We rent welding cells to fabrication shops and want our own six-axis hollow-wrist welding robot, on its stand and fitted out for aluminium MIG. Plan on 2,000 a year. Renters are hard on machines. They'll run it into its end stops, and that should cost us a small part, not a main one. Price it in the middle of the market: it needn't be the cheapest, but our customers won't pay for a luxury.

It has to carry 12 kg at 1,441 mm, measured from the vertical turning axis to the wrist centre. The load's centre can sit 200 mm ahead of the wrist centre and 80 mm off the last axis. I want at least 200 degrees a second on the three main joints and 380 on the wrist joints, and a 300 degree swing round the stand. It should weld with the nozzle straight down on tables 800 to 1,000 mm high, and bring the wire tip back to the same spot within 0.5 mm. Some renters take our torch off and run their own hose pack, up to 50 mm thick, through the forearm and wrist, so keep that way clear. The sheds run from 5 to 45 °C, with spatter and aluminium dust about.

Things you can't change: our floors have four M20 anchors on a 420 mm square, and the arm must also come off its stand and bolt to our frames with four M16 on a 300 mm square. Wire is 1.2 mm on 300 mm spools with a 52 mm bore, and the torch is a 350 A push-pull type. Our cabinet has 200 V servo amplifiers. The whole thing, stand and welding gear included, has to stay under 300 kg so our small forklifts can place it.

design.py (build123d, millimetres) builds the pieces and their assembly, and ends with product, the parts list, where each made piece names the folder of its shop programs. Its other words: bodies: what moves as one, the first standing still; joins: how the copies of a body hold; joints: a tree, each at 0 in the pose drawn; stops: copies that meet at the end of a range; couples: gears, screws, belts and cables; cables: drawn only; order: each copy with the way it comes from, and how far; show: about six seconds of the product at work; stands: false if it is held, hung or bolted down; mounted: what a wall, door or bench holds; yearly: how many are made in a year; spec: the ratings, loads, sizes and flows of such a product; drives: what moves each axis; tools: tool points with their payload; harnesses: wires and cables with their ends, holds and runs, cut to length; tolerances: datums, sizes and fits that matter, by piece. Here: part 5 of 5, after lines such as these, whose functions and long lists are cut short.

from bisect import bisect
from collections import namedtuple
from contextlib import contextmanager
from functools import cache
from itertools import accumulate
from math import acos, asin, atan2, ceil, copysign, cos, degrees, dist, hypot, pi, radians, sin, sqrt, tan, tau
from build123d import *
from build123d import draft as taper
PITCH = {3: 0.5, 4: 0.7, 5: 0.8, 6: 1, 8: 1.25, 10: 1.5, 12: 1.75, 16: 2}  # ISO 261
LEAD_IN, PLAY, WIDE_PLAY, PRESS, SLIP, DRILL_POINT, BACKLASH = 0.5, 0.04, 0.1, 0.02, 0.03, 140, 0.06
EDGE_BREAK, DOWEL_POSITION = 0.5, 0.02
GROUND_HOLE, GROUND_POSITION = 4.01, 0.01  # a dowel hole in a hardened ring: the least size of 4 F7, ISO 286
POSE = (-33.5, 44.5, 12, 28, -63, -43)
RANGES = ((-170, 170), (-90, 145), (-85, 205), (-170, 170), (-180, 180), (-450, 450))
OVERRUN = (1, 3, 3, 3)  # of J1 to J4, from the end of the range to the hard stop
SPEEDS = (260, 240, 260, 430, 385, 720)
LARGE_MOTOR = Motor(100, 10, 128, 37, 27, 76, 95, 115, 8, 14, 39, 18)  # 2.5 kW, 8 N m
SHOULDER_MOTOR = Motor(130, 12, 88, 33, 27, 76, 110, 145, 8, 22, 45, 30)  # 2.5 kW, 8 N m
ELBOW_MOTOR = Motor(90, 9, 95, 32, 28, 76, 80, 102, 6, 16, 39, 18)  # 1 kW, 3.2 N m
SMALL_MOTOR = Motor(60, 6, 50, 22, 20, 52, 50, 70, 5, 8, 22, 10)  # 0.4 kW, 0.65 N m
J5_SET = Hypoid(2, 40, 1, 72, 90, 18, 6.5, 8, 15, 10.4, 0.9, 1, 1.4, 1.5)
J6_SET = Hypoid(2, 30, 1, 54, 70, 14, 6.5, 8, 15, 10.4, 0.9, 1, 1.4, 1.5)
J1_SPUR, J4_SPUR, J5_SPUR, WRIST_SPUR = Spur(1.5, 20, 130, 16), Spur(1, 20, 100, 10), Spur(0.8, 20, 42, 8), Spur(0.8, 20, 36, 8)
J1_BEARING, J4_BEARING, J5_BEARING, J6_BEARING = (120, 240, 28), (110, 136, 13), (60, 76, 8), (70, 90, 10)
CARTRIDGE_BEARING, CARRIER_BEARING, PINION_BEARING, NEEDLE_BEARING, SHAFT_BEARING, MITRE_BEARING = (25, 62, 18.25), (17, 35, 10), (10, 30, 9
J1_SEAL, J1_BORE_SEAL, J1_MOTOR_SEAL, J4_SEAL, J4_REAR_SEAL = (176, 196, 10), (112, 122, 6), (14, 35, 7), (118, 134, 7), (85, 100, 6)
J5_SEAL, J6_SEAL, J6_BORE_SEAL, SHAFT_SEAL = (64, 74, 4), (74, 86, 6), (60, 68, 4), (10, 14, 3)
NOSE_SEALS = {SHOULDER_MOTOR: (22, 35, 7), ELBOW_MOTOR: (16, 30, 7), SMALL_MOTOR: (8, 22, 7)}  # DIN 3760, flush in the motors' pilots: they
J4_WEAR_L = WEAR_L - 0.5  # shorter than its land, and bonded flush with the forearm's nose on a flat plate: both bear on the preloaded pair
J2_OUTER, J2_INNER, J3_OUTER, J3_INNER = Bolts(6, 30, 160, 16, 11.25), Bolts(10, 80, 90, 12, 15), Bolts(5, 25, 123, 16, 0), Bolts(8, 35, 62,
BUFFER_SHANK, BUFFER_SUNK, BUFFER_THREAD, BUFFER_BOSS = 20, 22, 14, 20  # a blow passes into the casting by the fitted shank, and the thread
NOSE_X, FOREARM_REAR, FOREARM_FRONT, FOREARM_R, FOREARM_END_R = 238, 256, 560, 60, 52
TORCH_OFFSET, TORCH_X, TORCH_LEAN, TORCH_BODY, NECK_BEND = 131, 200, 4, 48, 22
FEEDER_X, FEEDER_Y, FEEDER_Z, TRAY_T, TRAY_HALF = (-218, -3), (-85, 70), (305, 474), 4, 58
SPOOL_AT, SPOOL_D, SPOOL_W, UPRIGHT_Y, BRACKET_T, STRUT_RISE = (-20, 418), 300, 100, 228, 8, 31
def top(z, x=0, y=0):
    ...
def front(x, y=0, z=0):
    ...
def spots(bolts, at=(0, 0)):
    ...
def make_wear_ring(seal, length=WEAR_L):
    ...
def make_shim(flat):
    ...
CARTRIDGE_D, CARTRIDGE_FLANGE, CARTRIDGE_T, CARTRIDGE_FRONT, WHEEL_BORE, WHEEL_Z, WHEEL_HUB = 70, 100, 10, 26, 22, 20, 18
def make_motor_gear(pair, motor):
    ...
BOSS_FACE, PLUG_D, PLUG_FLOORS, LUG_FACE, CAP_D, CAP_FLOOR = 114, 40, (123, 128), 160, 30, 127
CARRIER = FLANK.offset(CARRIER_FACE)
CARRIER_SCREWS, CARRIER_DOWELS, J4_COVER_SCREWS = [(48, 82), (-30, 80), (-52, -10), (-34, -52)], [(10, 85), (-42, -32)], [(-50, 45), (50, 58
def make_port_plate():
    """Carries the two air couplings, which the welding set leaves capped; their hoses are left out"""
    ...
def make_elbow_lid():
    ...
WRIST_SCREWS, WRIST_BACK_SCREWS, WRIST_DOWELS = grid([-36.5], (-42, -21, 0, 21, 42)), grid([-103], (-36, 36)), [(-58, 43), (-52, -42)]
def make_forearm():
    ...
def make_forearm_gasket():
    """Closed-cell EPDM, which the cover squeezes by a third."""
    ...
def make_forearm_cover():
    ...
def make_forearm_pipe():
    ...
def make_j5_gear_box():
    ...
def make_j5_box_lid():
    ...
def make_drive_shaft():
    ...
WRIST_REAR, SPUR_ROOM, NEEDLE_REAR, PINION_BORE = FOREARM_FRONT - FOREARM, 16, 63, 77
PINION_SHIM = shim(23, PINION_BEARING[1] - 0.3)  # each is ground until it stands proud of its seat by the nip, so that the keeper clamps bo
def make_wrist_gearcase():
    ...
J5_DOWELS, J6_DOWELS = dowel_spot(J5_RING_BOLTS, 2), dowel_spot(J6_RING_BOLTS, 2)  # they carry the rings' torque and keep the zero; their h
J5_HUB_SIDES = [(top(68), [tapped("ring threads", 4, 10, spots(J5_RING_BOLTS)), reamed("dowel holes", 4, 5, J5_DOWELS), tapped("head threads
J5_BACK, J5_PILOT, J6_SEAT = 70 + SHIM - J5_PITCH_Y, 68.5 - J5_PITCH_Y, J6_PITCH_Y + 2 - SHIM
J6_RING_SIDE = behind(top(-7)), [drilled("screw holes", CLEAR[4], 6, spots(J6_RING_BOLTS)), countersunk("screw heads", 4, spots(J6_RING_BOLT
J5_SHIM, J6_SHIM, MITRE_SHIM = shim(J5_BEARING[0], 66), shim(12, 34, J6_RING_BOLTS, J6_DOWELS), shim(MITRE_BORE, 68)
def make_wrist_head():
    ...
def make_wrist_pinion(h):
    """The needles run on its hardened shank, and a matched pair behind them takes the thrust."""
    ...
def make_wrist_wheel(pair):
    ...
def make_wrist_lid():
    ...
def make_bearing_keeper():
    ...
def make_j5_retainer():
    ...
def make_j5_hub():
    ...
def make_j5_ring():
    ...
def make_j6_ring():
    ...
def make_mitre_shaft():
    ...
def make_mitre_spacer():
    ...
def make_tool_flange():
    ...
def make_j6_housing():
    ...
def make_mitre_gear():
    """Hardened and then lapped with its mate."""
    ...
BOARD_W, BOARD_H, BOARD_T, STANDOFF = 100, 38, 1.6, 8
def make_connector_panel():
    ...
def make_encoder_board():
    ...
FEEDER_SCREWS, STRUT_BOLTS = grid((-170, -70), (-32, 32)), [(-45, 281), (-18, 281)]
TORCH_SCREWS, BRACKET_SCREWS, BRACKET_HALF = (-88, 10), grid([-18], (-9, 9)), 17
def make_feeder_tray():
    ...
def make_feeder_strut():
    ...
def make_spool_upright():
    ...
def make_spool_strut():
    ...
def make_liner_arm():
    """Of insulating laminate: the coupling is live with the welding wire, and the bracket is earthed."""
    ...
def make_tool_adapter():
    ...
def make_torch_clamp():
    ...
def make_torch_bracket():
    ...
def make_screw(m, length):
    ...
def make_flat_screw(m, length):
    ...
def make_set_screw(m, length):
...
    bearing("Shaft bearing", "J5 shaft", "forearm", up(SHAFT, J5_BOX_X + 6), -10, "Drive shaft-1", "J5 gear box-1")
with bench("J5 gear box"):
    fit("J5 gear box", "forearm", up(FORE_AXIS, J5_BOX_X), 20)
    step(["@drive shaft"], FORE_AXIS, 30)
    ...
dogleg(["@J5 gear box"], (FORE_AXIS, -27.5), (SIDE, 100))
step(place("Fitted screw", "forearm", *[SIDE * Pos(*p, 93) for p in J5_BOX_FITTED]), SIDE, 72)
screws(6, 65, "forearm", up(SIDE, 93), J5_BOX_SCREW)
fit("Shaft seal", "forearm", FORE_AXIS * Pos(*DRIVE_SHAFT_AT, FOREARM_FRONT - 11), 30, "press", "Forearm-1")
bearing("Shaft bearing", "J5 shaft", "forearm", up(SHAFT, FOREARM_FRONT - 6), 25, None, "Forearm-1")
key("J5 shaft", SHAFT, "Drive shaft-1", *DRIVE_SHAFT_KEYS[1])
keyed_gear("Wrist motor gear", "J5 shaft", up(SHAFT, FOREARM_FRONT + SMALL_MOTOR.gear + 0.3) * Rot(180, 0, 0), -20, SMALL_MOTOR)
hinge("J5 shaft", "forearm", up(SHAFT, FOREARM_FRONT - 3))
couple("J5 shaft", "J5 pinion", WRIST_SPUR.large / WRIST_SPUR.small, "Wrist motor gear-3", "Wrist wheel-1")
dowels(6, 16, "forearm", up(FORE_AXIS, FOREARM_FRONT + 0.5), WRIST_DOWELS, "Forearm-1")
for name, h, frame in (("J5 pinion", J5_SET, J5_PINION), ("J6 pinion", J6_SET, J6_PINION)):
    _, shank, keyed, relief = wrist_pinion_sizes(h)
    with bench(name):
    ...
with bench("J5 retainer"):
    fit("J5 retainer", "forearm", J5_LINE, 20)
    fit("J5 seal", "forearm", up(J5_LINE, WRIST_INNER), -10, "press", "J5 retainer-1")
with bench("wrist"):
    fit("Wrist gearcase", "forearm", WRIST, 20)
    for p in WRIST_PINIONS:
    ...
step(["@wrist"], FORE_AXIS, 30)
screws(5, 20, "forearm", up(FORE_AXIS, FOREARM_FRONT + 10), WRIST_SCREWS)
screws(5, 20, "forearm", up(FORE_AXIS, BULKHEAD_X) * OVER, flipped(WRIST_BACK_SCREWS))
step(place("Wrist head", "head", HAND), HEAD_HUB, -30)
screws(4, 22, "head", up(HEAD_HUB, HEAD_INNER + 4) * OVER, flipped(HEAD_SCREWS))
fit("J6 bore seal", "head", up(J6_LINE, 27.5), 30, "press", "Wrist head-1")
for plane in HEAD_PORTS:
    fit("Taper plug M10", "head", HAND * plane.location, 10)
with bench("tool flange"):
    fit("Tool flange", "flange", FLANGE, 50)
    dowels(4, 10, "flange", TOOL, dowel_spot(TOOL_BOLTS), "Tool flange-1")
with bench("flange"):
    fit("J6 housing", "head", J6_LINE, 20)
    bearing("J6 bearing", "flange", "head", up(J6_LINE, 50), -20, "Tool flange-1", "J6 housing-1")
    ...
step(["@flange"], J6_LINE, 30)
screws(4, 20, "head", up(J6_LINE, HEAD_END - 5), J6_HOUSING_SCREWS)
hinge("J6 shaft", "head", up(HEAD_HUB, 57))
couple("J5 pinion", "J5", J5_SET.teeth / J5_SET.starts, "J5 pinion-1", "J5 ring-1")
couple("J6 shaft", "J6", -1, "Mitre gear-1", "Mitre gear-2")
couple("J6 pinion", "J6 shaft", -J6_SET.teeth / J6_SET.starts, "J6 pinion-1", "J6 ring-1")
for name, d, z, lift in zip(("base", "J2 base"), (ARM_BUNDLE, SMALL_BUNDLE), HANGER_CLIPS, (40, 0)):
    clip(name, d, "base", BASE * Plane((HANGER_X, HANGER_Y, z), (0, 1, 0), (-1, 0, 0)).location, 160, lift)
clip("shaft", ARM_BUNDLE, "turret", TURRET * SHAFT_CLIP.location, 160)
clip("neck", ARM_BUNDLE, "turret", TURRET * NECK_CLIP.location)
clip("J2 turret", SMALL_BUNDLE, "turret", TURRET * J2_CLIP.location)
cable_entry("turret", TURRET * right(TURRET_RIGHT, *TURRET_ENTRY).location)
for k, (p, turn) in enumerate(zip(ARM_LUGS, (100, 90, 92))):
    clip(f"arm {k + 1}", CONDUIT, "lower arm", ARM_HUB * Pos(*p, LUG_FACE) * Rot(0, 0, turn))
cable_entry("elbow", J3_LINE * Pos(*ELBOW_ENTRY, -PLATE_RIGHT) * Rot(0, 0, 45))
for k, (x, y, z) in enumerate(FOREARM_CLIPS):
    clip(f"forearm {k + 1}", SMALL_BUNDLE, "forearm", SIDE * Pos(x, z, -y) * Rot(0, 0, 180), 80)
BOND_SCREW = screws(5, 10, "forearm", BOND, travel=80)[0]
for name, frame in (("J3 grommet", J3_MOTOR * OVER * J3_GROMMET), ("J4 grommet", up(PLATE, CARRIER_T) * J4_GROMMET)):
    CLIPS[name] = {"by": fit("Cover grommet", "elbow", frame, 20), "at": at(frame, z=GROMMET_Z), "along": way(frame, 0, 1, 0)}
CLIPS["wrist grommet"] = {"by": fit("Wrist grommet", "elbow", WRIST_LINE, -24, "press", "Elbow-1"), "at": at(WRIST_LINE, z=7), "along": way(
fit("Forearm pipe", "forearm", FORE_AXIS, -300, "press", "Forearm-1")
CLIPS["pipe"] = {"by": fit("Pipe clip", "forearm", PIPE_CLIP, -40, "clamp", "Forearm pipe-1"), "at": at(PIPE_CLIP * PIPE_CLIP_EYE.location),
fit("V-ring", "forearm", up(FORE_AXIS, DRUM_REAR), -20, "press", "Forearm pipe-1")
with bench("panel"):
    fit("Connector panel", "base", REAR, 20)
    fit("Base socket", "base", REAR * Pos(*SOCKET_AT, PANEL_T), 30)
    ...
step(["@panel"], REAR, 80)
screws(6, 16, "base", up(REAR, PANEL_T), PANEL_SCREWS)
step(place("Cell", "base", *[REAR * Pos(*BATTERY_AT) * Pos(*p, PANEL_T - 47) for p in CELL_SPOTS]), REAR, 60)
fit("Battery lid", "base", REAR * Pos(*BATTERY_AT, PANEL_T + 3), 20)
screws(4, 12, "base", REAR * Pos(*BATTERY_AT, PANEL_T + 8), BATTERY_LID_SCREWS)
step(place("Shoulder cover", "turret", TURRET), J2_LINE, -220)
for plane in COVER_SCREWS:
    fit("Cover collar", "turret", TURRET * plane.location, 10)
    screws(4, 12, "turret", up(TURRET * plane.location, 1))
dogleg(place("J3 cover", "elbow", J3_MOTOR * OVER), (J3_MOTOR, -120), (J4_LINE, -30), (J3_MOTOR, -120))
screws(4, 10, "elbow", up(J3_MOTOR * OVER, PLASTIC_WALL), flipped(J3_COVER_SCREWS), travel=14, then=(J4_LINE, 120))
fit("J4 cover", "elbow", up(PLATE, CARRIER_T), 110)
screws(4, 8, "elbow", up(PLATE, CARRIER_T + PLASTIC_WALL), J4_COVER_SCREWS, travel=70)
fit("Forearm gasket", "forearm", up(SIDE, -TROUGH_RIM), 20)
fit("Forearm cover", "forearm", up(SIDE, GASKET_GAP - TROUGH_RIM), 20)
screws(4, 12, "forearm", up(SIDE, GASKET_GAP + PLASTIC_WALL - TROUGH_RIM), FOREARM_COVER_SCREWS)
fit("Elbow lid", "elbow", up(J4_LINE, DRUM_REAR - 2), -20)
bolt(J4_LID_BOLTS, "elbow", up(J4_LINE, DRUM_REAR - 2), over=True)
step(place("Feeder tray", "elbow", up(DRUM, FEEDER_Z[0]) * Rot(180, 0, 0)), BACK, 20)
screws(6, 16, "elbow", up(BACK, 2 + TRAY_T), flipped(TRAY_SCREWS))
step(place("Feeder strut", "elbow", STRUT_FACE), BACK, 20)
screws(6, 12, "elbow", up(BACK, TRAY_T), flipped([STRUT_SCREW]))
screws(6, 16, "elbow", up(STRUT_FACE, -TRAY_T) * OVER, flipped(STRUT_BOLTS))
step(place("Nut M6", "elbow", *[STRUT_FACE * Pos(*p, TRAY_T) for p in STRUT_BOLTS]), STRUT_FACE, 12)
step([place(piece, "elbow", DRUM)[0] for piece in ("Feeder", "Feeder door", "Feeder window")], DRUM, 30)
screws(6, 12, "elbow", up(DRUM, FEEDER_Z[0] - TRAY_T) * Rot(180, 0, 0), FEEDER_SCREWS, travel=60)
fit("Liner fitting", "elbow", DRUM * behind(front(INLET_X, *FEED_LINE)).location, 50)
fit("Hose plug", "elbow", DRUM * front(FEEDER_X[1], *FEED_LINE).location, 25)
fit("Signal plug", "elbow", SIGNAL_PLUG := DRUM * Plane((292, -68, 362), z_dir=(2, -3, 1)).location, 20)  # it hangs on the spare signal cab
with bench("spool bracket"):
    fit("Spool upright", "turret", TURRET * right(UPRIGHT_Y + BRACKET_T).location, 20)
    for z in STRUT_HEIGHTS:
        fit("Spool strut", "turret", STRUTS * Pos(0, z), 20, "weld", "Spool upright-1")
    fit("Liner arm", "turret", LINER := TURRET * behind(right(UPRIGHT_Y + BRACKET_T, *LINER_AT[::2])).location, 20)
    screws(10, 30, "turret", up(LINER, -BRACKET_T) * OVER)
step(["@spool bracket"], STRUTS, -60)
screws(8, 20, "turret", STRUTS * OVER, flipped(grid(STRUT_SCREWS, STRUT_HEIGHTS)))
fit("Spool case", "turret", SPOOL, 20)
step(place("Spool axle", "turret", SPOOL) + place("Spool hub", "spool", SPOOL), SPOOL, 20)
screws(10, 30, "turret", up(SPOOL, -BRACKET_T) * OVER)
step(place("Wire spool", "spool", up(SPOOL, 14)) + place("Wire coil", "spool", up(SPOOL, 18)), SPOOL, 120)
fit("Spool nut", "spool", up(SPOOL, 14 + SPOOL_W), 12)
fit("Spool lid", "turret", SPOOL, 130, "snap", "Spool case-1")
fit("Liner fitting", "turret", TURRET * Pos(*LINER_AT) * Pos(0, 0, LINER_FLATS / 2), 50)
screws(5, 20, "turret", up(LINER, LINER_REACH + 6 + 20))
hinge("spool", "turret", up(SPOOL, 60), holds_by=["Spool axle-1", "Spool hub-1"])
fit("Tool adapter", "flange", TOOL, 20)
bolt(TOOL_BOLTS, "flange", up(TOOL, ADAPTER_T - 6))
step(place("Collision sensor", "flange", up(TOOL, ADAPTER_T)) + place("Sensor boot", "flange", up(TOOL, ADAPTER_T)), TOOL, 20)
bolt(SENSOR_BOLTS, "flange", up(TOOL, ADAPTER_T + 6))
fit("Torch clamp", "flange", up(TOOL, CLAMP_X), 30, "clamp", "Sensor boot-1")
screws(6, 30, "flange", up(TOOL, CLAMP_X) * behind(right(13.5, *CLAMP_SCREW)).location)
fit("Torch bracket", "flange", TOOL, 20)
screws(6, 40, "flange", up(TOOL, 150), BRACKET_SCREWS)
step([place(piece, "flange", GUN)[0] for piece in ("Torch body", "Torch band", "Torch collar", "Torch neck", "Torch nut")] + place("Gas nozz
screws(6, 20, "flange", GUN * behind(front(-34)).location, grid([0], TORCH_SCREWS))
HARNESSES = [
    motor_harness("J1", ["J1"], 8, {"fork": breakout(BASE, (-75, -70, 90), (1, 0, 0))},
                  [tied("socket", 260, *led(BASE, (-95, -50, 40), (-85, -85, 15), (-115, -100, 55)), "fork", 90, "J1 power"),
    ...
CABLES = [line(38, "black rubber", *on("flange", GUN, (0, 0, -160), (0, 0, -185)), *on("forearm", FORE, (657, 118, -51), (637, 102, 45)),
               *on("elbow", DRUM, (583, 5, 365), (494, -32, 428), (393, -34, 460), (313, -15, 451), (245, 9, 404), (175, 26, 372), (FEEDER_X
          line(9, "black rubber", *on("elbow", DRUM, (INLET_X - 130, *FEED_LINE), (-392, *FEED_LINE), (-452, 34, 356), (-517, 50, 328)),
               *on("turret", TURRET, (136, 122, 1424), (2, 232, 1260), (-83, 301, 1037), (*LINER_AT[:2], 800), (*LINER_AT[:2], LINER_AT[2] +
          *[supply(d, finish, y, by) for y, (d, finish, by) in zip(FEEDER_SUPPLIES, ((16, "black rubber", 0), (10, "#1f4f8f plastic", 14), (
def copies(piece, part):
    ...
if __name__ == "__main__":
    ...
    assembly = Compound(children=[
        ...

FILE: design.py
        *copies("Elbow lid", make_elbow_lid()),  # Elbow lid
        *copies("Port plate", make_port_plate()),  # Port plate
        *copies("Forearm", make_forearm()),  # Forearm
        *copies("J4 wear ring", make_wear_ring(J4_SEAL, J4_WEAR_L)),  # J4 wear ring
        *copies("Forearm cover", make_forearm_cover()),  # Forearm cover
        *copies("Forearm gasket", make_forearm_gasket()),  # Forearm gasket
        *copies("Forearm pipe", make_forearm_pipe()),  # Forearm pipe
        *copies("J5 gear box", make_j5_gear_box()),  # J5 gear box
        *copies("J5 box lid", make_j5_box_lid()),  # J5 box lid
        *copies("Drive shaft", make_drive_shaft()),  # Drive shaft
        *copies("Wrist motor gear", make_motor_gear(WRIST_SPUR, SMALL_MOTOR)),  # Wrist motor gear
        *copies("J5 wheel", make_wrist_wheel(J5_SPUR)),  # J5 wheel
        *copies("Wrist wheel", make_wrist_wheel(WRIST_SPUR)),  # Wrist wheel
        *copies("Wrist gearcase", make_wrist_gearcase()),  # Wrist gearcase
        *copies("Wrist lid", make_wrist_lid()),  # Wrist lid
        *copies("Bearing keeper", make_bearing_keeper()),  # Bearing keeper
        *copies("Pinion shim", make_shim(PINION_SHIM)),  # Pinion shim
        *copies("J5 pinion", make_wrist_pinion(J5_SET)),  # J5 pinion
        *copies("J6 pinion", make_wrist_pinion(J6_SET)),  # J6 pinion
        *copies("J5 ring", make_j5_ring()),  # J5 ring
        *copies("J5 shim", make_shim(J5_SHIM)),  # J5 shim
        *copies("J6 ring", make_j6_ring()),  # J6 ring
        *copies("J6 shim", make_shim(J6_SHIM)),  # J6 shim
        *copies("J5 retainer", make_j5_retainer()),  # J5 retainer
        *copies("J5 hub", make_j5_hub()),  # J5 hub
        *copies("Mitre shaft", make_mitre_shaft()),  # Mitre shaft
        *copies("Mitre spacer", make_mitre_spacer()),  # Mitre spacer
        *copies("Mitre gear", make_mitre_gear()),  # Mitre gear
        *copies("Mitre shim", make_shim(MITRE_SHIM)),  # Mitre shim
        *copies("Wrist head", make_wrist_head()),  # Wrist head
        *copies("J6 housing", make_j6_housing()),  # J6 housing
        *copies("Tool flange", make_tool_flange()),  # Tool flange
        *copies("Connector panel", make_connector_panel()),  # Connector panel
        *copies("Encoder board", make_encoder_board()),  # Encoder board
        *copies("Feeder tray", make_feeder_tray()),  # Feeder tray
        *copies("Feeder strut", make_feeder_strut()),  # Feeder strut
        *copies("Spool upright", make_spool_upright()),  # Spool upright
        *copies("Spool strut", make_spool_strut()),  # Spool strut
        *copies("Liner arm", make_liner_arm()),  # Liner arm
        *copies("Tool adapter", make_tool_adapter()),  # Tool adapter
        *copies("Torch clamp", make_torch_clamp()),  # Torch clamp
        *copies("Torch bracket", make_torch_bracket()),  # Torch bracket
        *copies("Large motor stator", make_motor_stator(LARGE_MOTOR)),  # Large motor stator
        *copies("Large motor rotor", make_motor_rotor(LARGE_MOTOR)),  # Large motor rotor
        *copies("Large motor brake", make_motor_brake(LARGE_MOTOR)),  # Large motor brake
        *copies("Large motor encoder", make_motor_encoder(LARGE_MOTOR)),  # Large motor encoder
        *copies("Shoulder motor stator", make_motor_stator(SHOULDER_MOTOR)),  # Shoulder motor stator
        *copies("Shoulder motor rotor", make_motor_rotor(SHOULDER_MOTOR)),  # Shoulder motor rotor
        *copies("Shoulder motor brake", make_motor_brake(SHOULDER_MOTOR)),  # Shoulder motor brake
        *copies("Shoulder motor encoder", make_motor_encoder(SHOULDER_MOTOR)),  # Shoulder motor encoder
        *copies("Elbow motor stator", make_motor_stator(ELBOW_MOTOR)),  # Elbow motor stator
        *copies("Elbow motor rotor", make_motor_rotor(ELBOW_MOTOR)),  # Elbow motor rotor
        *copies("Elbow motor brake", make_motor_brake(ELBOW_MOTOR)),  # Elbow motor brake
        *copies("Elbow motor encoder", make_motor_encoder(ELBOW_MOTOR)),  # Elbow motor encoder
        *copies("Small motor stator", make_motor_stator(SMALL_MOTOR)),  # Small motor stator
        *copies("Small motor rotor", make_motor_rotor(SMALL_MOTOR)),  # Small motor rotor
        *copies("Small motor brake", make_motor_brake(SMALL_MOTOR)),  # Small motor brake
        *copies("Small motor encoder", make_motor_encoder(SMALL_MOTOR)),  # Small motor encoder
        *copies("J2 reducer case", make_j2_reducer_case()),  # J2 reducer case
        *copies("J2 reducer carrier", make_j2_reducer_carrier()),  # J2 reducer carrier
        *copies("J2 reducer input gear", make_reducer_input(SHOULDER_MOTOR, 31.8)),  # J2 reducer input gear
        *copies("J3 reducer case", make_j3_reducer_case()),  # J3 reducer case
        *copies("J3 reducer carrier", make_j3_reducer_carrier()),  # J3 reducer carrier
        *copies("J3 reducer input gear", make_reducer_input(ELBOW_MOTOR, 23.8)),  # J3 reducer input gear
        *copies("J1 bearing inner ring", make_j1_inner_ring()),  # J1 bearing inner ring
        *copies("J1 bearing outer ring", make_j1_outer_ring()),  # J1 bearing outer ring
        *copies("J4 bearing inner ring", make_inner_ring(*J4_BEARING)),  # J4 bearing inner ring
        *copies("J4 bearing outer ring", make_outer_ring(*J4_BEARING)),  # J4 bearing outer ring
        *copies("J5 bearing inner ring", make_inner_ring(*J5_BEARING)),  # J5 bearing inner ring
        *copies("J5 bearing outer ring", make_outer_ring(*J5_BEARING)),  # J5 bearing outer ring
        *copies("J6 bearing inner ring", make_inner_ring(*J6_BEARING)),  # J6 bearing inner ring
        *copies("J6 bearing outer ring", make_outer_ring(*J6_BEARING)),  # J6 bearing outer ring
        *copies("Cartridge bearing inner ring", make_inner_ring(*CARTRIDGE_BEARING)),  # Cartridge bearing inner ring
        *copies("Cartridge bearing outer ring", make_outer_ring(*CARTRIDGE_BEARING)),  # Cartridge bearing outer ring
        *copies("Carrier bearing inner ring", make_inner_ring(*CARRIER_BEARING)),  # Carrier bearing inner ring
        *copies("Carrier bearing outer ring", make_outer_ring(*CARRIER_BEARING)),  # Carrier bearing outer ring
        *copies("Pinion bearing inner ring", make_inner_ring(*PINION_BEARING)),  # Pinion bearing inner ring
        *copies("Pinion bearing outer ring", make_outer_ring(*PINION_BEARING)),  # Pinion bearing outer ring
        *copies("Needle bearing", make_needle_bearing(*NEEDLE_BEARING)),  # Needle bearing
        *copies("Shaft bearing inner ring", make_inner_ring(*SHAFT_BEARING)),  # Shaft bearing inner ring
        *copies("Shaft bearing outer ring", make_outer_ring(*SHAFT_BEARING)),  # Shaft bearing outer ring
        *copies("Mitre bearing inner ring", make_inner_ring(*MITRE_BEARING)),  # Mitre bearing inner ring
        *copies("Mitre bearing outer ring", make_outer_ring(*MITRE_BEARING)),  # Mitre bearing outer ring
        *copies("J1 seal", make_seal(*J1_SEAL)),  # J1 seal
        *copies("J1 bore seal", make_seal(*J1_BORE_SEAL)),  # J1 bore seal
        *copies("J1 motor seal", make_seal(*J1_MOTOR_SEAL)),  # J1 motor seal
        *copies("Shoulder motor seal", make_seal(*NOSE_SEALS[SHOULDER_MOTOR])),  # Shoulder motor seal
        *copies("Elbow motor seal", make_seal(*NOSE_SEALS[ELBOW_MOTOR])),  # Elbow motor seal
        *copies("Small motor seal", make_seal(*NOSE_SEALS[SMALL_MOTOR])),  # Small motor seal
        *copies("O-ring 66", make_o_ring(CARTRIDGE_D)),  # O-ring 66
        *copies("O-ring 96", make_o_ring(CARTRIDGE_FLANGE)),  # O-ring 96
        *copies("J4 seal", make_seal(*J4_SEAL)),  # J4 seal
        *copies("J4 rear seal", make_seal(*J4_REAR_SEAL)),  # J4 rear seal
        *copies("J5 seal", make_seal(*J5_SEAL)),  # J5 seal
        *copies("J6 seal", make_seal(*J6_SEAL)),  # J6 seal
        *copies("J6 bore seal", make_seal(*J6_BORE_SEAL)),  # J6 bore seal
        *copies("Shaft seal", make_seal(*SHAFT_SEAL)),  # Shaft seal
        *copies("V-ring", make_v_ring()),  # V-ring
        *copies("Pipe clip", make_pipe_clip()),  # Pipe clip
        *copies("Foot bolt", make_foot_bolt()),  # Foot bolt
        *copies("Nut M16", make_nut(16, 24, 14.8)),  # Nut M16
        *copies("Nut M6", make_nyloc_nut()),  # Nut M6
        *copies("Nut M10", make_nut(10, 16, 5)),  # Nut M10
        *copies("Washer M16", make_ring(17, 30, 3)),  # Washer M16
        *copies("Locknut M20", make_locknut(20, 32, 6)),  # Locknut M20
        *copies("Locknut M15", make_locknut(15, 25, 5)),  # Locknut M15
        *copies("Locknut M10", make_locknut(10, 18, 4)),  # Locknut M10
        *copies("Locknut M68", make_locknut(68, 76, 4.7)),  # Locknut M68
        *copies("Oil plug", make_oil_plug()),  # Oil plug
        *copies("Breather", make_breather()),  # Breather
        *copies("Grease nipple", make_grease_nipple()),  # Grease nipple
        *copies("Taper plug M10", make_taper_plug(10)),  # Taper plug M10
        *copies("Taper plug M6", make_taper_plug(6)),  # Taper plug M6
        *copies("Fitted screw", make_fitted_screw()),  # Fitted screw
        *copies("Cover collar", make_cover_collar()),  # Cover collar
        *copies("Air port", make_air_port()),  # Air port
        *copies("Eye bolt", make_eye_bolt()),  # Eye bolt
        *copies("Stop buffer", make_stop_buffer()),  # Stop buffer
        *copies("J4 stop pin", make_j4_stop_pin()),  # J4 stop pin
        *copies("Core plug", make_sealing_cap(PLUG_D - WIDE_PLAY, 4)),  # Core plug
        *copies("Bearing cap", make_sealing_cap(CARRIER_BEARING[1] + 0.8, 5)),  # Bearing cap
        *copies("Blanking cap", make_sealing_cap(CAP_D + 0.6, 5)),  # Blanking cap
        *copies("Base socket", make_base_socket()),  # Base socket
        *copies("Battery box", make_battery_box()),  # Battery box
        *copies("Battery lid", make_battery_lid()),  # Battery lid
        *copies("Cell", make_cell()),  # Cell
        *copies("Standoff", make_standoff()),  # Standoff
        *copies("Feeder", make_feeder()),  # Feeder
        *copies("Feeder door", make_feeder_door()),  # Feeder door
        *copies("Feeder window", make_feeder_window()),  # Feeder window
        *copies("Hose plug", make_hose_plug()),  # Hose plug
        *copies("Signal plug", make_signal_plug()),  # Signal plug
        *copies("Liner fitting", make_liner_fitting()),  # Liner fitting
        *copies("Spool axle", make_spool_axle()),  # Spool axle
        *copies("Spool hub", make_spool_hub()),  # Spool hub
        *copies("Spool nut", make_locknut(50, 78, 6)),  # Spool nut
        *copies("Wire spool", make_wire_spool()),  # Wire spool
        *copies("Wire coil", make_ring(190, 276, SPOOL_W - 8)),  # Wire coil
        *copies("Spool case", make_spool_case()),  # Spool case
        *copies("Spool lid", make_spool_lid()),  # Spool lid
        *copies("Collision sensor", make_collision_sensor()),  # Collision sensor
        *copies("Sensor boot", make_sensor_boot()),  # Sensor boot
        *copies("Torch body", make_torch_body()),  # Torch body
        *copies("Torch collar", make_torch_collar()),  # Torch collar
        *copies("Torch nut", make_torch_nut()),  # Torch nut
        *copies("Torch band", make_torch_band()),  # Torch band
        *copies("Torch neck", make_torch_neck()),  # Torch neck
        *copies("Gas nozzle", make_gas_nozzle()),  # Gas nozzle
        *copies("Cable entry", make_cable_entry()),  # Cable entry
        *copies("Cover grommet", make_cover_grommet()),  # Cover grommet
        *copies("Wrist grommet", make_wrist_grommet()),  # Wrist grommet
        *copies("Cable clip 8", make_cable_clip(8)),  # Cable clip 8
        *copies("Cable clip 14", make_cable_clip(14)),  # Cable clip 14
        *copies("Cable clip 20", make_cable_clip(20)),  # Cable clip 20
        *copies("Dowel 4x10", make_dowel(4, 10)),  # Dowel 4x10
        *copies("Dowel 6x16", make_dowel(6, 16)),  # Dowel 6x16
        *copies("Diamond pin 8x16", make_diamond_pin(8, 16)),  # Diamond pin 8x16
        *copies("Flat screw M3x12", make_flat_screw(3, 12)),  # Flat screw M3x12
        *copies("Flat screw M4x16", make_flat_screw(4, 16)),  # Flat screw M4x16
        *copies("Key 2x6", make_key(2, 6)),  # Key 2x6
        *copies("Key 6x14", make_key(6, 14)),  # Key 6x14
        *copies("Screw M3x6", make_screw(3, 6)),  # Screw M3x6
        *copies("Screw M3x10", make_screw(3, 10)),  # Screw M3x10
        *copies("Screw M3x12", make_screw(3, 12)),  # Screw M3x12
        *copies("Screw M4x8", make_screw(4, 8)),  # Screw M4x8
        *copies("Screw M4x10", make_screw(4, 10)),  # Screw M4x10
        *copies("Screw M4x12", make_screw(4, 12)),  # Screw M4x12
        *copies("Screw M4x16", make_screw(4, 16)),  # Screw M4x16
        *copies("Screw M4x20", make_screw(4, 20)),  # Screw M4x20
        *copies("Screw M4x22", make_screw(4, 22)),  # Screw M4x22
        *copies("Screw M5x6", make_screw(5, 6)),  # Screw M5x6
        *copies("Screw M5x10", make_screw(5, 10)),  # Screw M5x10
        *copies("Screw M5x12", make_screw(5, 12)),  # Screw M5x12
        *copies("Screw M5x14", make_screw(5, 14)),  # Screw M5x14
        *copies("Screw M5x16", make_screw(5, 16)),  # Screw M5x16
        *copies("Screw M5x20", make_screw(5, 20)),  # Screw M5x20
        *copies("Screw M5x25", make_screw(5, 25)),  # Screw M5x25
        *copies("Screw M5x40", make_screw(5, 40)),  # Screw M5x40
        *copies("Screw M5x55", make_screw(5, 55)),  # Screw M5x55
        *copies("Screw M6x12", make_screw(6, 12)),  # Screw M6x12
        *copies("Screw M6x16", make_screw(6, 16)),  # Screw M6x16
        *copies("Screw M6x20", make_screw(6, 20)),  # Screw M6x20
        *copies("Screw M6x22", make_screw(6, 22)),  # Screw M6x22
        *copies("Screw M6x30", make_screw(6, 30)),  # Screw M6x30
        *copies("Screw M6x40", make_screw(6, 40)),  # Screw M6x40
        *copies("Screw M6x65", make_screw(6, 65)),  # Screw M6x65
        *copies("Screw M8x20", make_screw(8, 20)),  # Screw M8x20
        *copies("Screw M8x25", make_screw(8, 25)),  # Screw M8x25
        *copies("Screw M8x35", make_screw(8, 35)),  # Screw M8x35
        *copies("Screw M8x50", make_screw(8, 50)),  # Screw M8x50
        *copies("Screw M8x55", make_screw(8, 55)),  # Screw M8x55
        *copies("Screw M10x30", make_screw(10, 30)),  # Screw M10x30
        *copies("Screw M10x80", make_screw(10, 80)),  # Screw M10x80
        *copies("Set screw M3x3", make_set_screw(3, 3)),  # Set screw M3x3
        *copies("Set screw M5x5", make_set_screw(5, 5)),  # Set screw M5x5
    ])

# ---------------------------------------------------------------- the product
YELLOW, BLACK, YELLOW_PLASTIC, BLACK_PLASTIC, RED_PLASTIC = "#f2c200 paint", "#1c1d20 paint", "#f2c200 plastic", "#1c1d20 plastic", "#cf2f36 plastic"
CAST_ALUMINIUM, BAR_ALUMINIUM, GEAR_STEEL, SHAFT_STEEL, SHEET_STEEL, BRACKET_STEEL = "aluminium A356", "aluminium 6061-T6", "case-hardening steel 16MnCr5", "alloy steel 42CrMo4", "mild steel S235", "structural steel S355"
SCREW_STANDARDS = {"Screw": "ISO4762", "Flat screw": "ISO10642", "Set screw": "ISO4026"}
LARGE_SERVO, SHOULDER_SERVO, ELBOW_SERVO, SMALL_SERVO = [f"AC servomotor 200 V {rating} with 24 V brake and absolute encoder, {m.square} frame, {m.shaft} shaft made to order" for m, rating in (
    (LARGE_MOTOR, "2.5 kW 8 N m"), (SHOULDER_MOTOR, "2.5 kW 8 N m"), (ELBOW_MOTOR, "1 kW 3.2 N m"), (SMALL_MOTOR, "400 W 0.65 N m"))]
J2_REDUCER = "cycloidal reducer with 181 flange, 121:1, 680 N m, 1 arcmin, with main bearings, made to order"
J3_REDUCER, BATTERY_CASE = "cycloidal reducer size 25, 107.66:1, 245 N m, 1 arcmin, with main bearings", "panel battery case for four C cells"
FEEDER, SPOOL_HOLDER, WIRE = "four-roll robot wire feeder 24 V", "spool holder with friction brake", "aluminium welding wire 1.2 mm, 7 kg on a D300 spool"
SENSOR, WELDING_TORCH = "torch collision sensor with break contact 24 V", "push-pull MIG robot torch 350 A, 22 degree neck"


def threads(d, z0, z1, points=((0, 0),), male=False, pitch=None):
    return [{"male": male, "d": d, "pitch": pitch or PITCH[d], "from": [*p, z0], "to": [*p, z1]} for p in points]


def feed_thread(d, pitch, x, depth):
    return {"male": False, "d": d, "pitch": pitch, "from": [x, *FEED_LINE], "to": [x + depth, *FEED_LINE]}


def thread_in(plane, d, depth):
    return [{"male": False, "d": d, "pitch": PITCH[d], "from": at(plane.location), "to": at(plane.location, z=-depth)}]


def torch_thread(z):
    return {"male": False, "d": 6, "pitch": PITCH[6], "from": [-TORCH_BODY / 2, 0, z], "to": [14 - TORCH_BODY / 2, 0, z]}


def unit(name, finish, grams, **words):
    return {"bought": name, "finish": finish, "grams": grams, **words}


def sized(name, sizes, finish, material):
    return {"bought": f"{name} {'x'.join(map(str, sizes))}", "finish": finish, "material": material}


MADE = {
    "Floor plate": (SHEET_STEEL, BLACK),
    "Column": (SHEET_STEEL, BLACK),
    "Top plate": (SHEET_STEEL, BLACK),
    "Base": ("cast iron", BLACK),
    "J1 ring": (GEAR_STEEL, "steel"),
    "J1 shim": (BRACKET_STEEL, "steel"),
    "J1 retainer": (BAR_ALUMINIUM, BLACK),
    "J1 stop": (BRACKET_STEEL, "blackened steel"),
    "J1 sleeve": (SHAFT_STEEL, "blackened steel"),
    "Cable hanger": (SHEET_STEEL, "zinc steel"),
    "Turret": (CAST_ALUMINIUM, YELLOW),
    "J1 wear ring": (SHAFT_STEEL, "steel"),
    "Shoulder cover": ("ABS", YELLOW_PLASTIC),
    "J1 cartridge": (SHAFT_STEEL, "steel"),
    "J1 pinion": (GEAR_STEEL, "steel"),
    "J1 spacer": (SHAFT_STEEL, "steel"),
    "J1 wheel": (GEAR_STEEL, "steel"),
    "J1 motor gear": (GEAR_STEEL, "steel"),
    "J1 gear case": (CAST_ALUMINIUM, BLACK),
    "J1 gear lid": (CAST_ALUMINIUM, BLACK),
    "Lower arm": (CAST_ALUMINIUM, YELLOW),
    "Elbow": (CAST_ALUMINIUM, YELLOW),
    "J3 washer": (BRACKET_STEEL, "steel"),
    "J3 cover": ("ABS", YELLOW_PLASTIC),
    "J4 cover": ("ABS", BLACK_PLASTIC),
    "J4 carrier": (CAST_ALUMINIUM, BLACK),
    "J4 ring": (GEAR_STEEL, "steel"),
    "J4 shim": (BRACKET_STEEL, "steel"),
    "J4 pinion": (GEAR_STEEL, "steel"),
    "J4 motor gear": (GEAR_STEEL, "steel"),
    "J4 hub": (SHAFT_STEEL, "steel"),
    "J4 preload shim": (BRACKET_STEEL, "steel"),
    "J4 retainer": (BAR_ALUMINIUM, BLACK),
    "J4 partition": (BAR_ALUMINIUM, "aluminium"),
    "Elbow lid": (SHEET_STEEL, YELLOW),
    "Port plate": (SHEET_STEEL, BLACK),
    "Forearm": (CAST_ALUMINIUM, YELLOW),
    "J4 wear ring": (SHAFT_STEEL, "steel"),
    "Forearm cover": ("ABS", YELLOW_PLASTIC),
    "Forearm gasket": ("foam", "black rubber"),
    "Forearm pipe": (BAR_ALUMINIUM, BLACK),
    "J5 gear box": (BAR_ALUMINIUM, "aluminium"),
    "J5 box lid": (SHEET_STEEL, "zinc steel"),
    "Drive shaft": (SHAFT_STEEL, "steel"),
    "Wrist motor gear": (GEAR_STEEL, "steel"),
    "J5 wheel": (GEAR_STEEL, "steel"),
    "Wrist wheel": (GEAR_STEEL, "steel"),
    "Wrist gearcase": (CAST_ALUMINIUM, BLACK),
    "Wrist lid": (CAST_ALUMINIUM, BLACK),
    "Bearing keeper": (BRACKET_STEEL, "zinc steel"),
    "Pinion shim": (BRACKET_STEEL, "steel"),
    "J5 pinion": (GEAR_STEEL, "steel"),
    "J6 pinion": (GEAR_STEEL, "steel"),
    "J5 ring": (GEAR_STEEL, "steel"),
    "J5 shim": (BRACKET_STEEL, "steel"),
    "J6 ring": (GEAR_STEEL, "steel"),
    "J6 shim": (BRACKET_STEEL, "steel"),
    "J5 retainer": (BAR_ALUMINIUM, BLACK),
    "J5 hub": (SHAFT_STEEL, "blackened steel"),
    "Mitre shaft": (SHAFT_STEEL, "steel"),
    "Mitre spacer": (SHAFT_STEEL, "steel"),
    "Mitre gear": (GEAR_STEEL, "steel"),
    "Mitre shim": (BRACKET_STEEL, "steel"),
    "Wrist head": (CAST_ALUMINIUM, BLACK),
    "J6 housing": (BAR_ALUMINIUM, BLACK),
    "Tool flange": (SHAFT_STEEL, "blackened steel"),
    "Connector panel": (SHEET_STEEL, BLACK),
    "Encoder board": ("FR4", "green plastic"),
    "Feeder tray": (BRACKET_STEEL, BLACK),
    "Feeder strut": (BRACKET_STEEL, BLACK),
    "Spool upright": (BRACKET_STEEL, BLACK),
    "Spool strut": (BRACKET_STEEL, BLACK),
    "Liner arm": ("phenolic laminate", BLACK_PLASTIC),
    "Tool adapter": ("phenolic laminate", BLACK_PLASTIC),
    "Torch clamp": (BAR_ALUMINIUM, "aluminium"),
    "Torch bracket": (BAR_ALUMINIUM, "aluminium"),
}
BOUGHT = {
    "Large motor stator": unit(LARGE_SERVO, BLACK, 4700),
    "Large motor rotor": unit(LARGE_SERVO, "steel", 1900),
    "Large motor brake": unit(LARGE_SERVO, BLACK, 1300),
    "Large motor encoder": unit(LARGE_SERVO, RED_PLASTIC, 250),
    "Shoulder motor stator": unit(SHOULDER_SERVO, BLACK, 4900),
    "Shoulder motor rotor": unit(SHOULDER_SERVO, "steel", 2300, threads=threads(5, SHOULDER_MOTOR.reach - 12, SHOULDER_MOTOR.reach)),
    "Shoulder motor brake": unit(SHOULDER_SERVO, BLACK, 1700),
    "Shoulder motor encoder": unit(SHOULDER_SERVO, RED_PLASTIC, 250),
    "Elbow motor stator": unit(ELBOW_SERVO, BLACK, 2500),
    "Elbow motor rotor": unit(ELBOW_SERVO, "steel", 1000, threads=threads(5, ELBOW_MOTOR.reach - 12, ELBOW_MOTOR.reach)),
    "Elbow motor brake": unit(ELBOW_SERVO, BLACK, 800),
    "Elbow motor encoder": unit(ELBOW_SERVO, RED_PLASTIC, 250),
    "Small motor stator": unit(SMALL_SERVO, BLACK, 640),
    "Small motor rotor": unit(SMALL_SERVO, "steel", 220),
    "Small motor brake": unit(SMALL_SERVO, BLACK, 320),
    "Small motor encoder": unit(SMALL_SERVO, RED_PLASTIC, 70),
    "J2 reducer case": unit(J2_REDUCER, YELLOW, 2700, threads=thread_in(EYE, 8, 14)),
    "J2 reducer carrier": unit(J2_REDUCER, BLACK, 5900, threads=thread_in(J2_OUTLET.offset(1), 10, 8)),
    "J2 reducer input gear": unit(J2_REDUCER, "steel", 280),
    "J3 reducer case": unit(J3_REDUCER, "blackened steel", 1600, threads=thread_in(J3_OUTLET.offset(0.5), 6, 4.8)),
    "J3 reducer carrier": unit(J3_REDUCER, "blackened steel", 2050, threads=threads(8, 64, 83, spots(J3_INNER))),
    "J3 reducer input gear": unit(J3_REDUCER, "steel", 150),
    "J1 bearing inner ring": unit("crossed roller bearing 120x240x28 with mounting holes, made to order", "steel", 2600),
    "J1 bearing outer ring": unit("crossed roller bearing 120x240x28 with mounting holes, made to order", "steel", 4100),
    "J4 bearing inner ring": sized("made-to-order thin angular contact ball bearing, paired back to back with relieved inner rings,", J4_BEARING, "steel", "bearing steel 100Cr6"),
    "J4 bearing outer ring": sized("made-to-order thin angular contact ball bearing, paired back to back with relieved inner rings,", J4_BEARING, "steel", "bearing steel 100Cr6"),
    "J5 bearing inner ring": sized("thin crossed roller bearing CRBS 608", J5_BEARING, "steel", "bearing steel 100Cr6"),
    "J5 bearing outer ring": sized("thin crossed roller bearing CRBS 608", J5_BEARING, "steel", "bearing steel 100Cr6"),
    "J6 bearing inner ring": sized("thin crossed roller bearing SX011814", J6_BEARING, "steel", "bearing steel 100Cr6"),
    "J6 bearing outer ring": sized("thin crossed roller bearing SX011814", J6_BEARING, "steel", "bearing steel 100Cr6"),
    "Cartridge bearing inner ring": sized("tapered roller bearing 31305", CARTRIDGE_BEARING, "steel", "bearing steel 100Cr6"),
    "Cartridge bearing outer ring": sized("tapered roller bearing 31305", CARTRIDGE_BEARING, "steel", "bearing steel 100Cr6"),
    "Carrier bearing inner ring": sized("angular contact ball bearing 7003", CARRIER_BEARING, "steel", "bearing steel 100Cr6"),
    "Carrier bearing outer ring": sized("angular contact ball bearing 7003", CARRIER_BEARING, "steel", "bearing steel 100Cr6"),
    "Pinion bearing inner ring": sized("angular contact ball bearing 7200 B, matched back to back with preload,", PINION_BEARING, "steel", "bearing steel 100Cr6"),
    "Pinion bearing outer ring": sized("angular contact ball bearing 7200 B, matched back to back with preload,", PINION_BEARING, "steel", "bearing steel 100Cr6"),
    "Needle bearing": sized("needle roller bearing RNA4901", NEEDLE_BEARING, "steel", "bearing steel 100Cr6"),
    "Shaft bearing inner ring": sized("sealed ball bearing 688-2RS", SHAFT_BEARING, "steel", "bearing steel 100Cr6"),
    "Shaft bearing outer ring": sized("sealed ball bearing 688-2RS", SHAFT_BEARING, "steel", "bearing steel 100Cr6"),
    "Mitre bearing inner ring": sized("angular contact ball bearing 71806", MITRE_BEARING, "steel", "bearing steel 100Cr6"),
    "Mitre bearing outer ring": sized("angular contact ball bearing 71806", MITRE_BEARING, "steel", "bearing steel 100Cr6"),
    "J1 seal": sized("rotary shaft lip seal NBR", J1_SEAL, "black rubber", "rubber NBR"),
    "J1 bore seal": sized("rotary shaft lip seal NBR", J1_BORE_SEAL, "black rubber", "rubber NBR"),
    "J1 motor seal": sized("rotary shaft lip seal FKM", J1_MOTOR_SEAL, "black rubber", "rubber FKM"),
    "Shoulder motor seal": sized("rotary shaft lip seal FKM", NOSE_SEALS[SHOULDER_MOTOR], "black rubber", "rubber FKM"),
    "Elbow motor seal": sized("rotary shaft lip seal FKM", NOSE_SEALS[ELBOW_MOTOR], "black rubber", "rubber FKM"),
    "Small motor seal": sized("rotary shaft lip seal FKM", NOSE_SEALS[SMALL_MOTOR], "black rubber", "rubber FKM"),
    "O-ring 66": {"bought": "ORING 66x2", "finish": "black rubber", "material": "rubber NBR"},
    "O-ring 96": {"bought": "ORING 96x2", "finish": "black rubber", "material": "rubber NBR"},
    "J4 seal": sized("rotary shaft lip seal NBR", J4_SEAL, "black rubber", "rubber NBR"),
    "J4 rear seal": sized("rotary shaft lip seal NBR", J4_REAR_SEAL, "black rubber", "rubber NBR"),
    "J5 seal": sized("rotary shaft lip seal NBR", J5_SEAL, "black rubber", "rubber NBR"),
    "J6 seal": sized("rotary shaft lip seal NBR", J6_SEAL, "black rubber", "rubber NBR"),
    "J6 bore seal": sized("rotary shaft lip seal NBR", J6_BORE_SEAL, "black rubber", "rubber NBR"),
    "Shaft seal": sized("rotary shaft lip seal NBR", SHAFT_SEAL, "black rubber", "rubber NBR"),
    "V-ring": unit("V-ring seal V-60A", "black rubber", 6, material="rubber NBR"),
    "Foot bolt": {"bought": "ISO4017 M16x70", "finish": "blackened steel"},
    "Nut M16": {"bought": "ISO4032 M16", "finish": "blackened steel"},
    "Nut M6": {"bought": "ISO7040 M6"},
    "Nut M10": {"bought": "ISO4035 M10"},
    "Washer M16": {"bought": "ISO7089 M16", "finish": "blackened steel"},
    "Locknut M20": unit("self-locking slotted bearing nut M20x1", "steel", 19, threads=threads(20, 0, 6, pitch=1)),
    "Locknut M15": unit("self-locking slotted bearing nut M15x1", "steel", 10, threads=threads(15, 0, 5, pitch=1)),
    "Locknut M10": unit("self-locking slotted bearing nut M10x1", "steel", 5, threads=threads(10, 0, 4, pitch=1)),
    "Locknut M68": unit("self-locking slotted bearing nut M68x1", "steel", 30, threads=threads(68, 0, 4.7, pitch=1)),
    "Oil plug": unit("sealing screw plug M10", "blackened steel", 6, threads=threads(10, 0, -6, male=True)),
    "Breather": unit("gearbox breather M10 with splash baffle", "blackened steel", 9, threads=threads(10, 0, -7, male=True)),
    "Grease nipple": unit("grease nipple DIN 71412 A M6", "zinc steel", 2, threads=threads(6, 0, -6.5, male=True)),
    "Taper plug M10": unit("taper screw plug M10 with hexagon socket", "blackened steel", 3, threads=threads(10, 1, -5, male=True)),
    "Taper plug M6": unit("taper screw plug M6 with hexagon socket", "blackened steel", 0.6, threads=threads(6, 0.6, -3, male=True)),
    "Fitted screw": unit("shoulder screw 6x60 with M5 thread, 12.9", "blackened steel", 17, threads=threads(5, -60, -69.5, male=True)),
    "Cover collar": unit("flanged spacer bush 4.5x6.5x7", "blackened steel", 1.2),
    "Air port": unit("capped spare air coupling M10", "chrome", 26, threads=threads(10, 0, -10, male=True)),
    "Eye bolt": unit("eye bolt M8x12", "zinc steel", 32, threads=threads(8, 0, -12, male=True)),
    "Stop buffer": unit("yielding steel stop pin 16, class 8.8, in a urethane jacket 28x17, with shank 20 and thread M12, made to order", "black rubber", 100,
                        threads=threads(12, -BUFFER_SUNK, -BUFFER_SUNK - BUFFER_THREAD, male=True)),
    "J4 stop pin": unit("yielding stop pin 6 of S355, with hexagon 13 and thread M8, made to order", "blackened steel", 14, threads=threads(8, 0, -12, male=True)),
    "Core plug": unit("cup core plug 40, set in sealant", YELLOW, 18, material="steel DC01"),
    "Bearing cap": unit("sealing end cap NBR 35x5", "black rubber", 8, material="rubber NBR"),
    "Blanking cap": unit("sealing end cap NBR 30x5", "black rubber", 6, material="rubber NBR"),
    "Base socket": unit("heavy-duty connector size 16B, bulkhead housing with power and signal inserts", "grey paint", 320),
    "Battery box": unit(BATTERY_CASE, BLACK_PLASTIC, 70),
    "Battery lid": unit("lid of the " + BATTERY_CASE, BLACK_PLASTIC, 20),
    "Cell": unit("alkaline cell LR14 1.5 V", "dark grey paint", 68),
    "Standoff": unit("hexagon spacer M3x8, male and female", "brass", 2, threads=threads(3, 0, -4, male=True) + threads(3, 2, STANDOFF)),
    "Feeder": unit(FEEDER, BLACK, 5600, threads=threads(6, FEEDER_Z[0], FEEDER_Z[0] + 12, FEEDER_SCREWS) + [feed_thread(30, 2, FEEDER_X[1], -20), feed_thread(12, PITCH[12], INLET_X, 24)]),
    "Feeder door": unit(FEEDER, RED_PLASTIC, 340),
    "Feeder window": unit(FEEDER, "dark grey plastic", 40),
    "Hose plug": unit("Euro central connector of the torch hose", BLACK_PLASTIC, 380, threads=threads(30, 0, -18, male=True, pitch=2)),
    "Signal plug": unit("circular cable plug GX16, 4 pins", "chrome", 16),
    "Liner fitting": unit("wire liner coupling M12 with spring guard", "chrome", 90, threads=threads(12, 0, -20, male=True)),
    "Spool axle": unit(SPOOL_HOLDER, "zinc steel", 420, threads=threads(10, 0, 26)),
    "Spool hub": unit(SPOOL_HOLDER, BLACK_PLASTIC, 190, threads=threads(50, 110, 120, male=True, pitch=2)),
    "Spool nut": unit("spool retaining nut M50x2", BLACK_PLASTIC, 20, threads=threads(50, 0, 6, pitch=2)),
    "Wire spool": unit(WIRE, BLACK_PLASTIC, 750),
    "Wire coil": unit(WIRE, "aluminium", 7000),
    "Spool case": unit("spool dust cover D300, back", "clear", 220, material="PC"),
    "Spool lid": unit("spool dust cover D300, lid", "clear", 470, material="PC"),
    "Collision sensor": unit(SENSOR, "aluminium", 520),
    "Sensor boot": unit(SENSOR, "black rubber", 130),
    "Torch body": unit(WELDING_TORCH, BLACK_PLASTIC, 900, threads=[torch_thread(TORCH_SCREWS[0])]),
    "Torch collar": unit(WELDING_TORCH, "aluminium", 110, threads=[torch_thread(TORCH_SCREWS[1])]),
    "Torch nut": unit(WELDING_TORCH, "aluminium", 150),
    "Torch band": unit(WELDING_TORCH, "aluminium", 11),
    "Torch neck": unit(WELDING_TORCH, "brass", 260),
    "Gas nozzle": unit(WELDING_TORCH, "steel", 80),
    "Cable entry": unit("split cable entry flange with strain relief", BLACK_PLASTIC, 14),
    "Cover grommet": unit("split cable grommet 20x18x12", "black rubber", 4, material="rubber EPDM"),
    "Wrist grommet": unit("split sealing insert 25x14", "black rubber", 7, material="rubber EPDM"),
    "Cable clip 8": unit("rubber-lined P-clip 8", "black rubber", 6),
    "Cable clip 14": unit("rubber-lined P-clip 14", "black rubber", 12),
    "Cable clip 20": unit("rubber-lined P-clip 20", "black rubber", 16),
    "Pipe clip": unit("band clamp 60 with cable clip 10", BLACK_PLASTIC, 5),
    "Dowel 4x10": {"bought": "ISO2338 4x10"},
    "Dowel 6x16": {"bought": "ISO2338 6x16"},
    "Diamond pin 8x16": unit("hardened diamond locating pin, shank 8 m6, head 8 e7, 16 long", "steel", 5),
    "Key 2x6": unit("parallel key DIN 6885 A 2x2x6", "steel", 0.2),
    "Key 6x14": unit("parallel key DIN 6885 A 6x6x14", "steel", 3.6),

    **{name: {"bought": f"{standard} {name.split()[-1]}", "finish": "blackened steel"} for kind, standard in SCREW_STANDARDS.items() for name in PLACES if name.startswith(kind)},
}
TORQUES = ((660, 1000), (640, 1200), (245, 600), (33, 80), (36, 70), (13, 30))  # rated and peak: motor x ratio x 0.72 to 0.8, limited by the gears
STOPS = (["Turret-1", "J1 stop-1"], ["Stop buffer-1", "Turret-1"], ["Stop buffer-2", "Lower arm-1"], ["Forearm-1", "J4 stop pin-1"])
# Castings that meet on two round dowels, a plane through the holes, and their places on it; each has both its holes reamed in one set-up
DOWELLED = [("Elbow", CARRIER.offset(-4), CARRIER_DOWELS), ("J4 carrier", top(4), CARRIER_DOWELS), ("Forearm", front(FOREARM_FRONT - 4), WRIST_DOWELS), ("Wrist gearcase", front(WRIST_REAR + 4), WRIST_DOWELS)]
# The wrist's dowels are driven into the soft hubs, and the hardened rings slide over them
DOWELLED_HUBS = [("J5 hub", J5_HUB_SIDES[0][0].offset(-2), J5_DOWELS), ("Mitre shaft", top(J6_SEAT - 2), J6_DOWELS)]
DOWELLED_RINGS = [("J5 ring", top(J5_BACK), J5_DOWELS), ("J6 ring", J6_RING_SIDE[0].offset(-2), J6_DOWELS)]
DOWEL_BANDS = ((DOWELLED, {"size": "H7", "position": DOWEL_POSITION}), (DOWELLED_HUBS, {"position": DOWEL_POSITION}), (DOWELLED_RINGS, {"size": "H7", "position": GROUND_POSITION}))
ARM_KG, WELDING_KG, PEDESTAL_KG = 145, 23, 90
WELD = 0.55
CYCLE = [(6.4, -5.7, -9.1, 1.5, 4.4, 0.9, 30, WELD), (13.4, -9.6, -15.3, 2.8, 7.9, 2.8, 60, WELD), (20.9, -11.9, -18.9, 3.9, 10.8, 5.8, 90, WELD), (28.7, -12.6, -19.9, 4.6, 13.1, 9.6, 120, WELD),
         (28, -30, -22, 0, 0, 18, 120, 0.5), (110, -14, -16, -35, 20, 45, 120, 1.1), (-62, -32, -18, 20, -12, -30, 120, 1.5), (0, 0, 0, 0, 0, 0, 120, 1)]

product = {
    "name": "Six-axis hollow-wrist welding robot",
    "yearly": 2000,
    "pieces": {**{name: {"folder": name.lower().replace(" ", "_"), "material": material, "finish": finish} for name, (material, finish) in MADE.items()}, **BOUGHT},
    "bodies": BODIES,
    "joins": JOINS,
    "joints": JOINTS,
    "stops": [{"joint": f"J{k + 1}", "at": end + side * OVERRUN[k] - POSE[k], "between": pair} for k, pair in enumerate(STOPS) for side, end in zip((-1, 1), RANGES[k])],
    "couples": COUPLES,
    "drives": [{"joint": axis, "by": MOTORS[axis][0][:2], "rated": rated, "peak": peak, "speed": speed, "brake": True, **({"with": "J5"} if axis == "J6" else {})}
               for axis, (rated, peak), speed in zip(sorted(MOTORS), TORQUES, SPEEDS)],
    "tools": [{"on": "Tool flange-1", "at": at(TOOL), "payload_kg": 12}],
    "harnesses": HARNESSES,
    # Rails, all from the controller's cabinet through the base socket; its two-channel stop chain cuts the first two:
    #   200 V three-phase from six servo amplifiers: J1 and J2 11 A (33 A peak), J3 5 A (15 A), J4 to J6 2.5 A (7.5 A), on harnesses J1, J2 and Arm
    #   24 V, 0.6 A from each amplifier's brake output, in the same plugs
    #   5 V, 1.2 A and six serial pairs: Signal link, encoder board, one screened cable of twisted pairs to each encoder; 6 V from the four cells keeps their counts
    #   Screens: each drain wire goes by pin 6, the board's four plated screw holes and the brass standoffs to the earthed panel
    # From the welding source: 350 A, gas and 24 V, 5 A to the feeder; the torch hose carries them on, with the pulling drive's lines and the collision contact
    "cables": CABLES,
    "tolerances": {piece: {"features": [{"at": at(plane.location, *p), **band} for p in points]} for group, band in DOWEL_BANDS for piece, plane, points in group},
    "order": STEPS[0],
    "show": [{"move": {**dict(zip(sorted(MOTORS), axes)), "spool": wire}, "seconds": seconds, "steady": seconds == WELD} for *axes, wire, seconds in CYCLE],
    "stands": False,  # anchored to the floor of a guarded cell
    "mounted": ["Floor plate-1"],
    "spec": {"grams": 1000 * (ARM_KG + WELDING_KG + PEDESTAL_KG), "volts": 200, "watts": 1000},
}
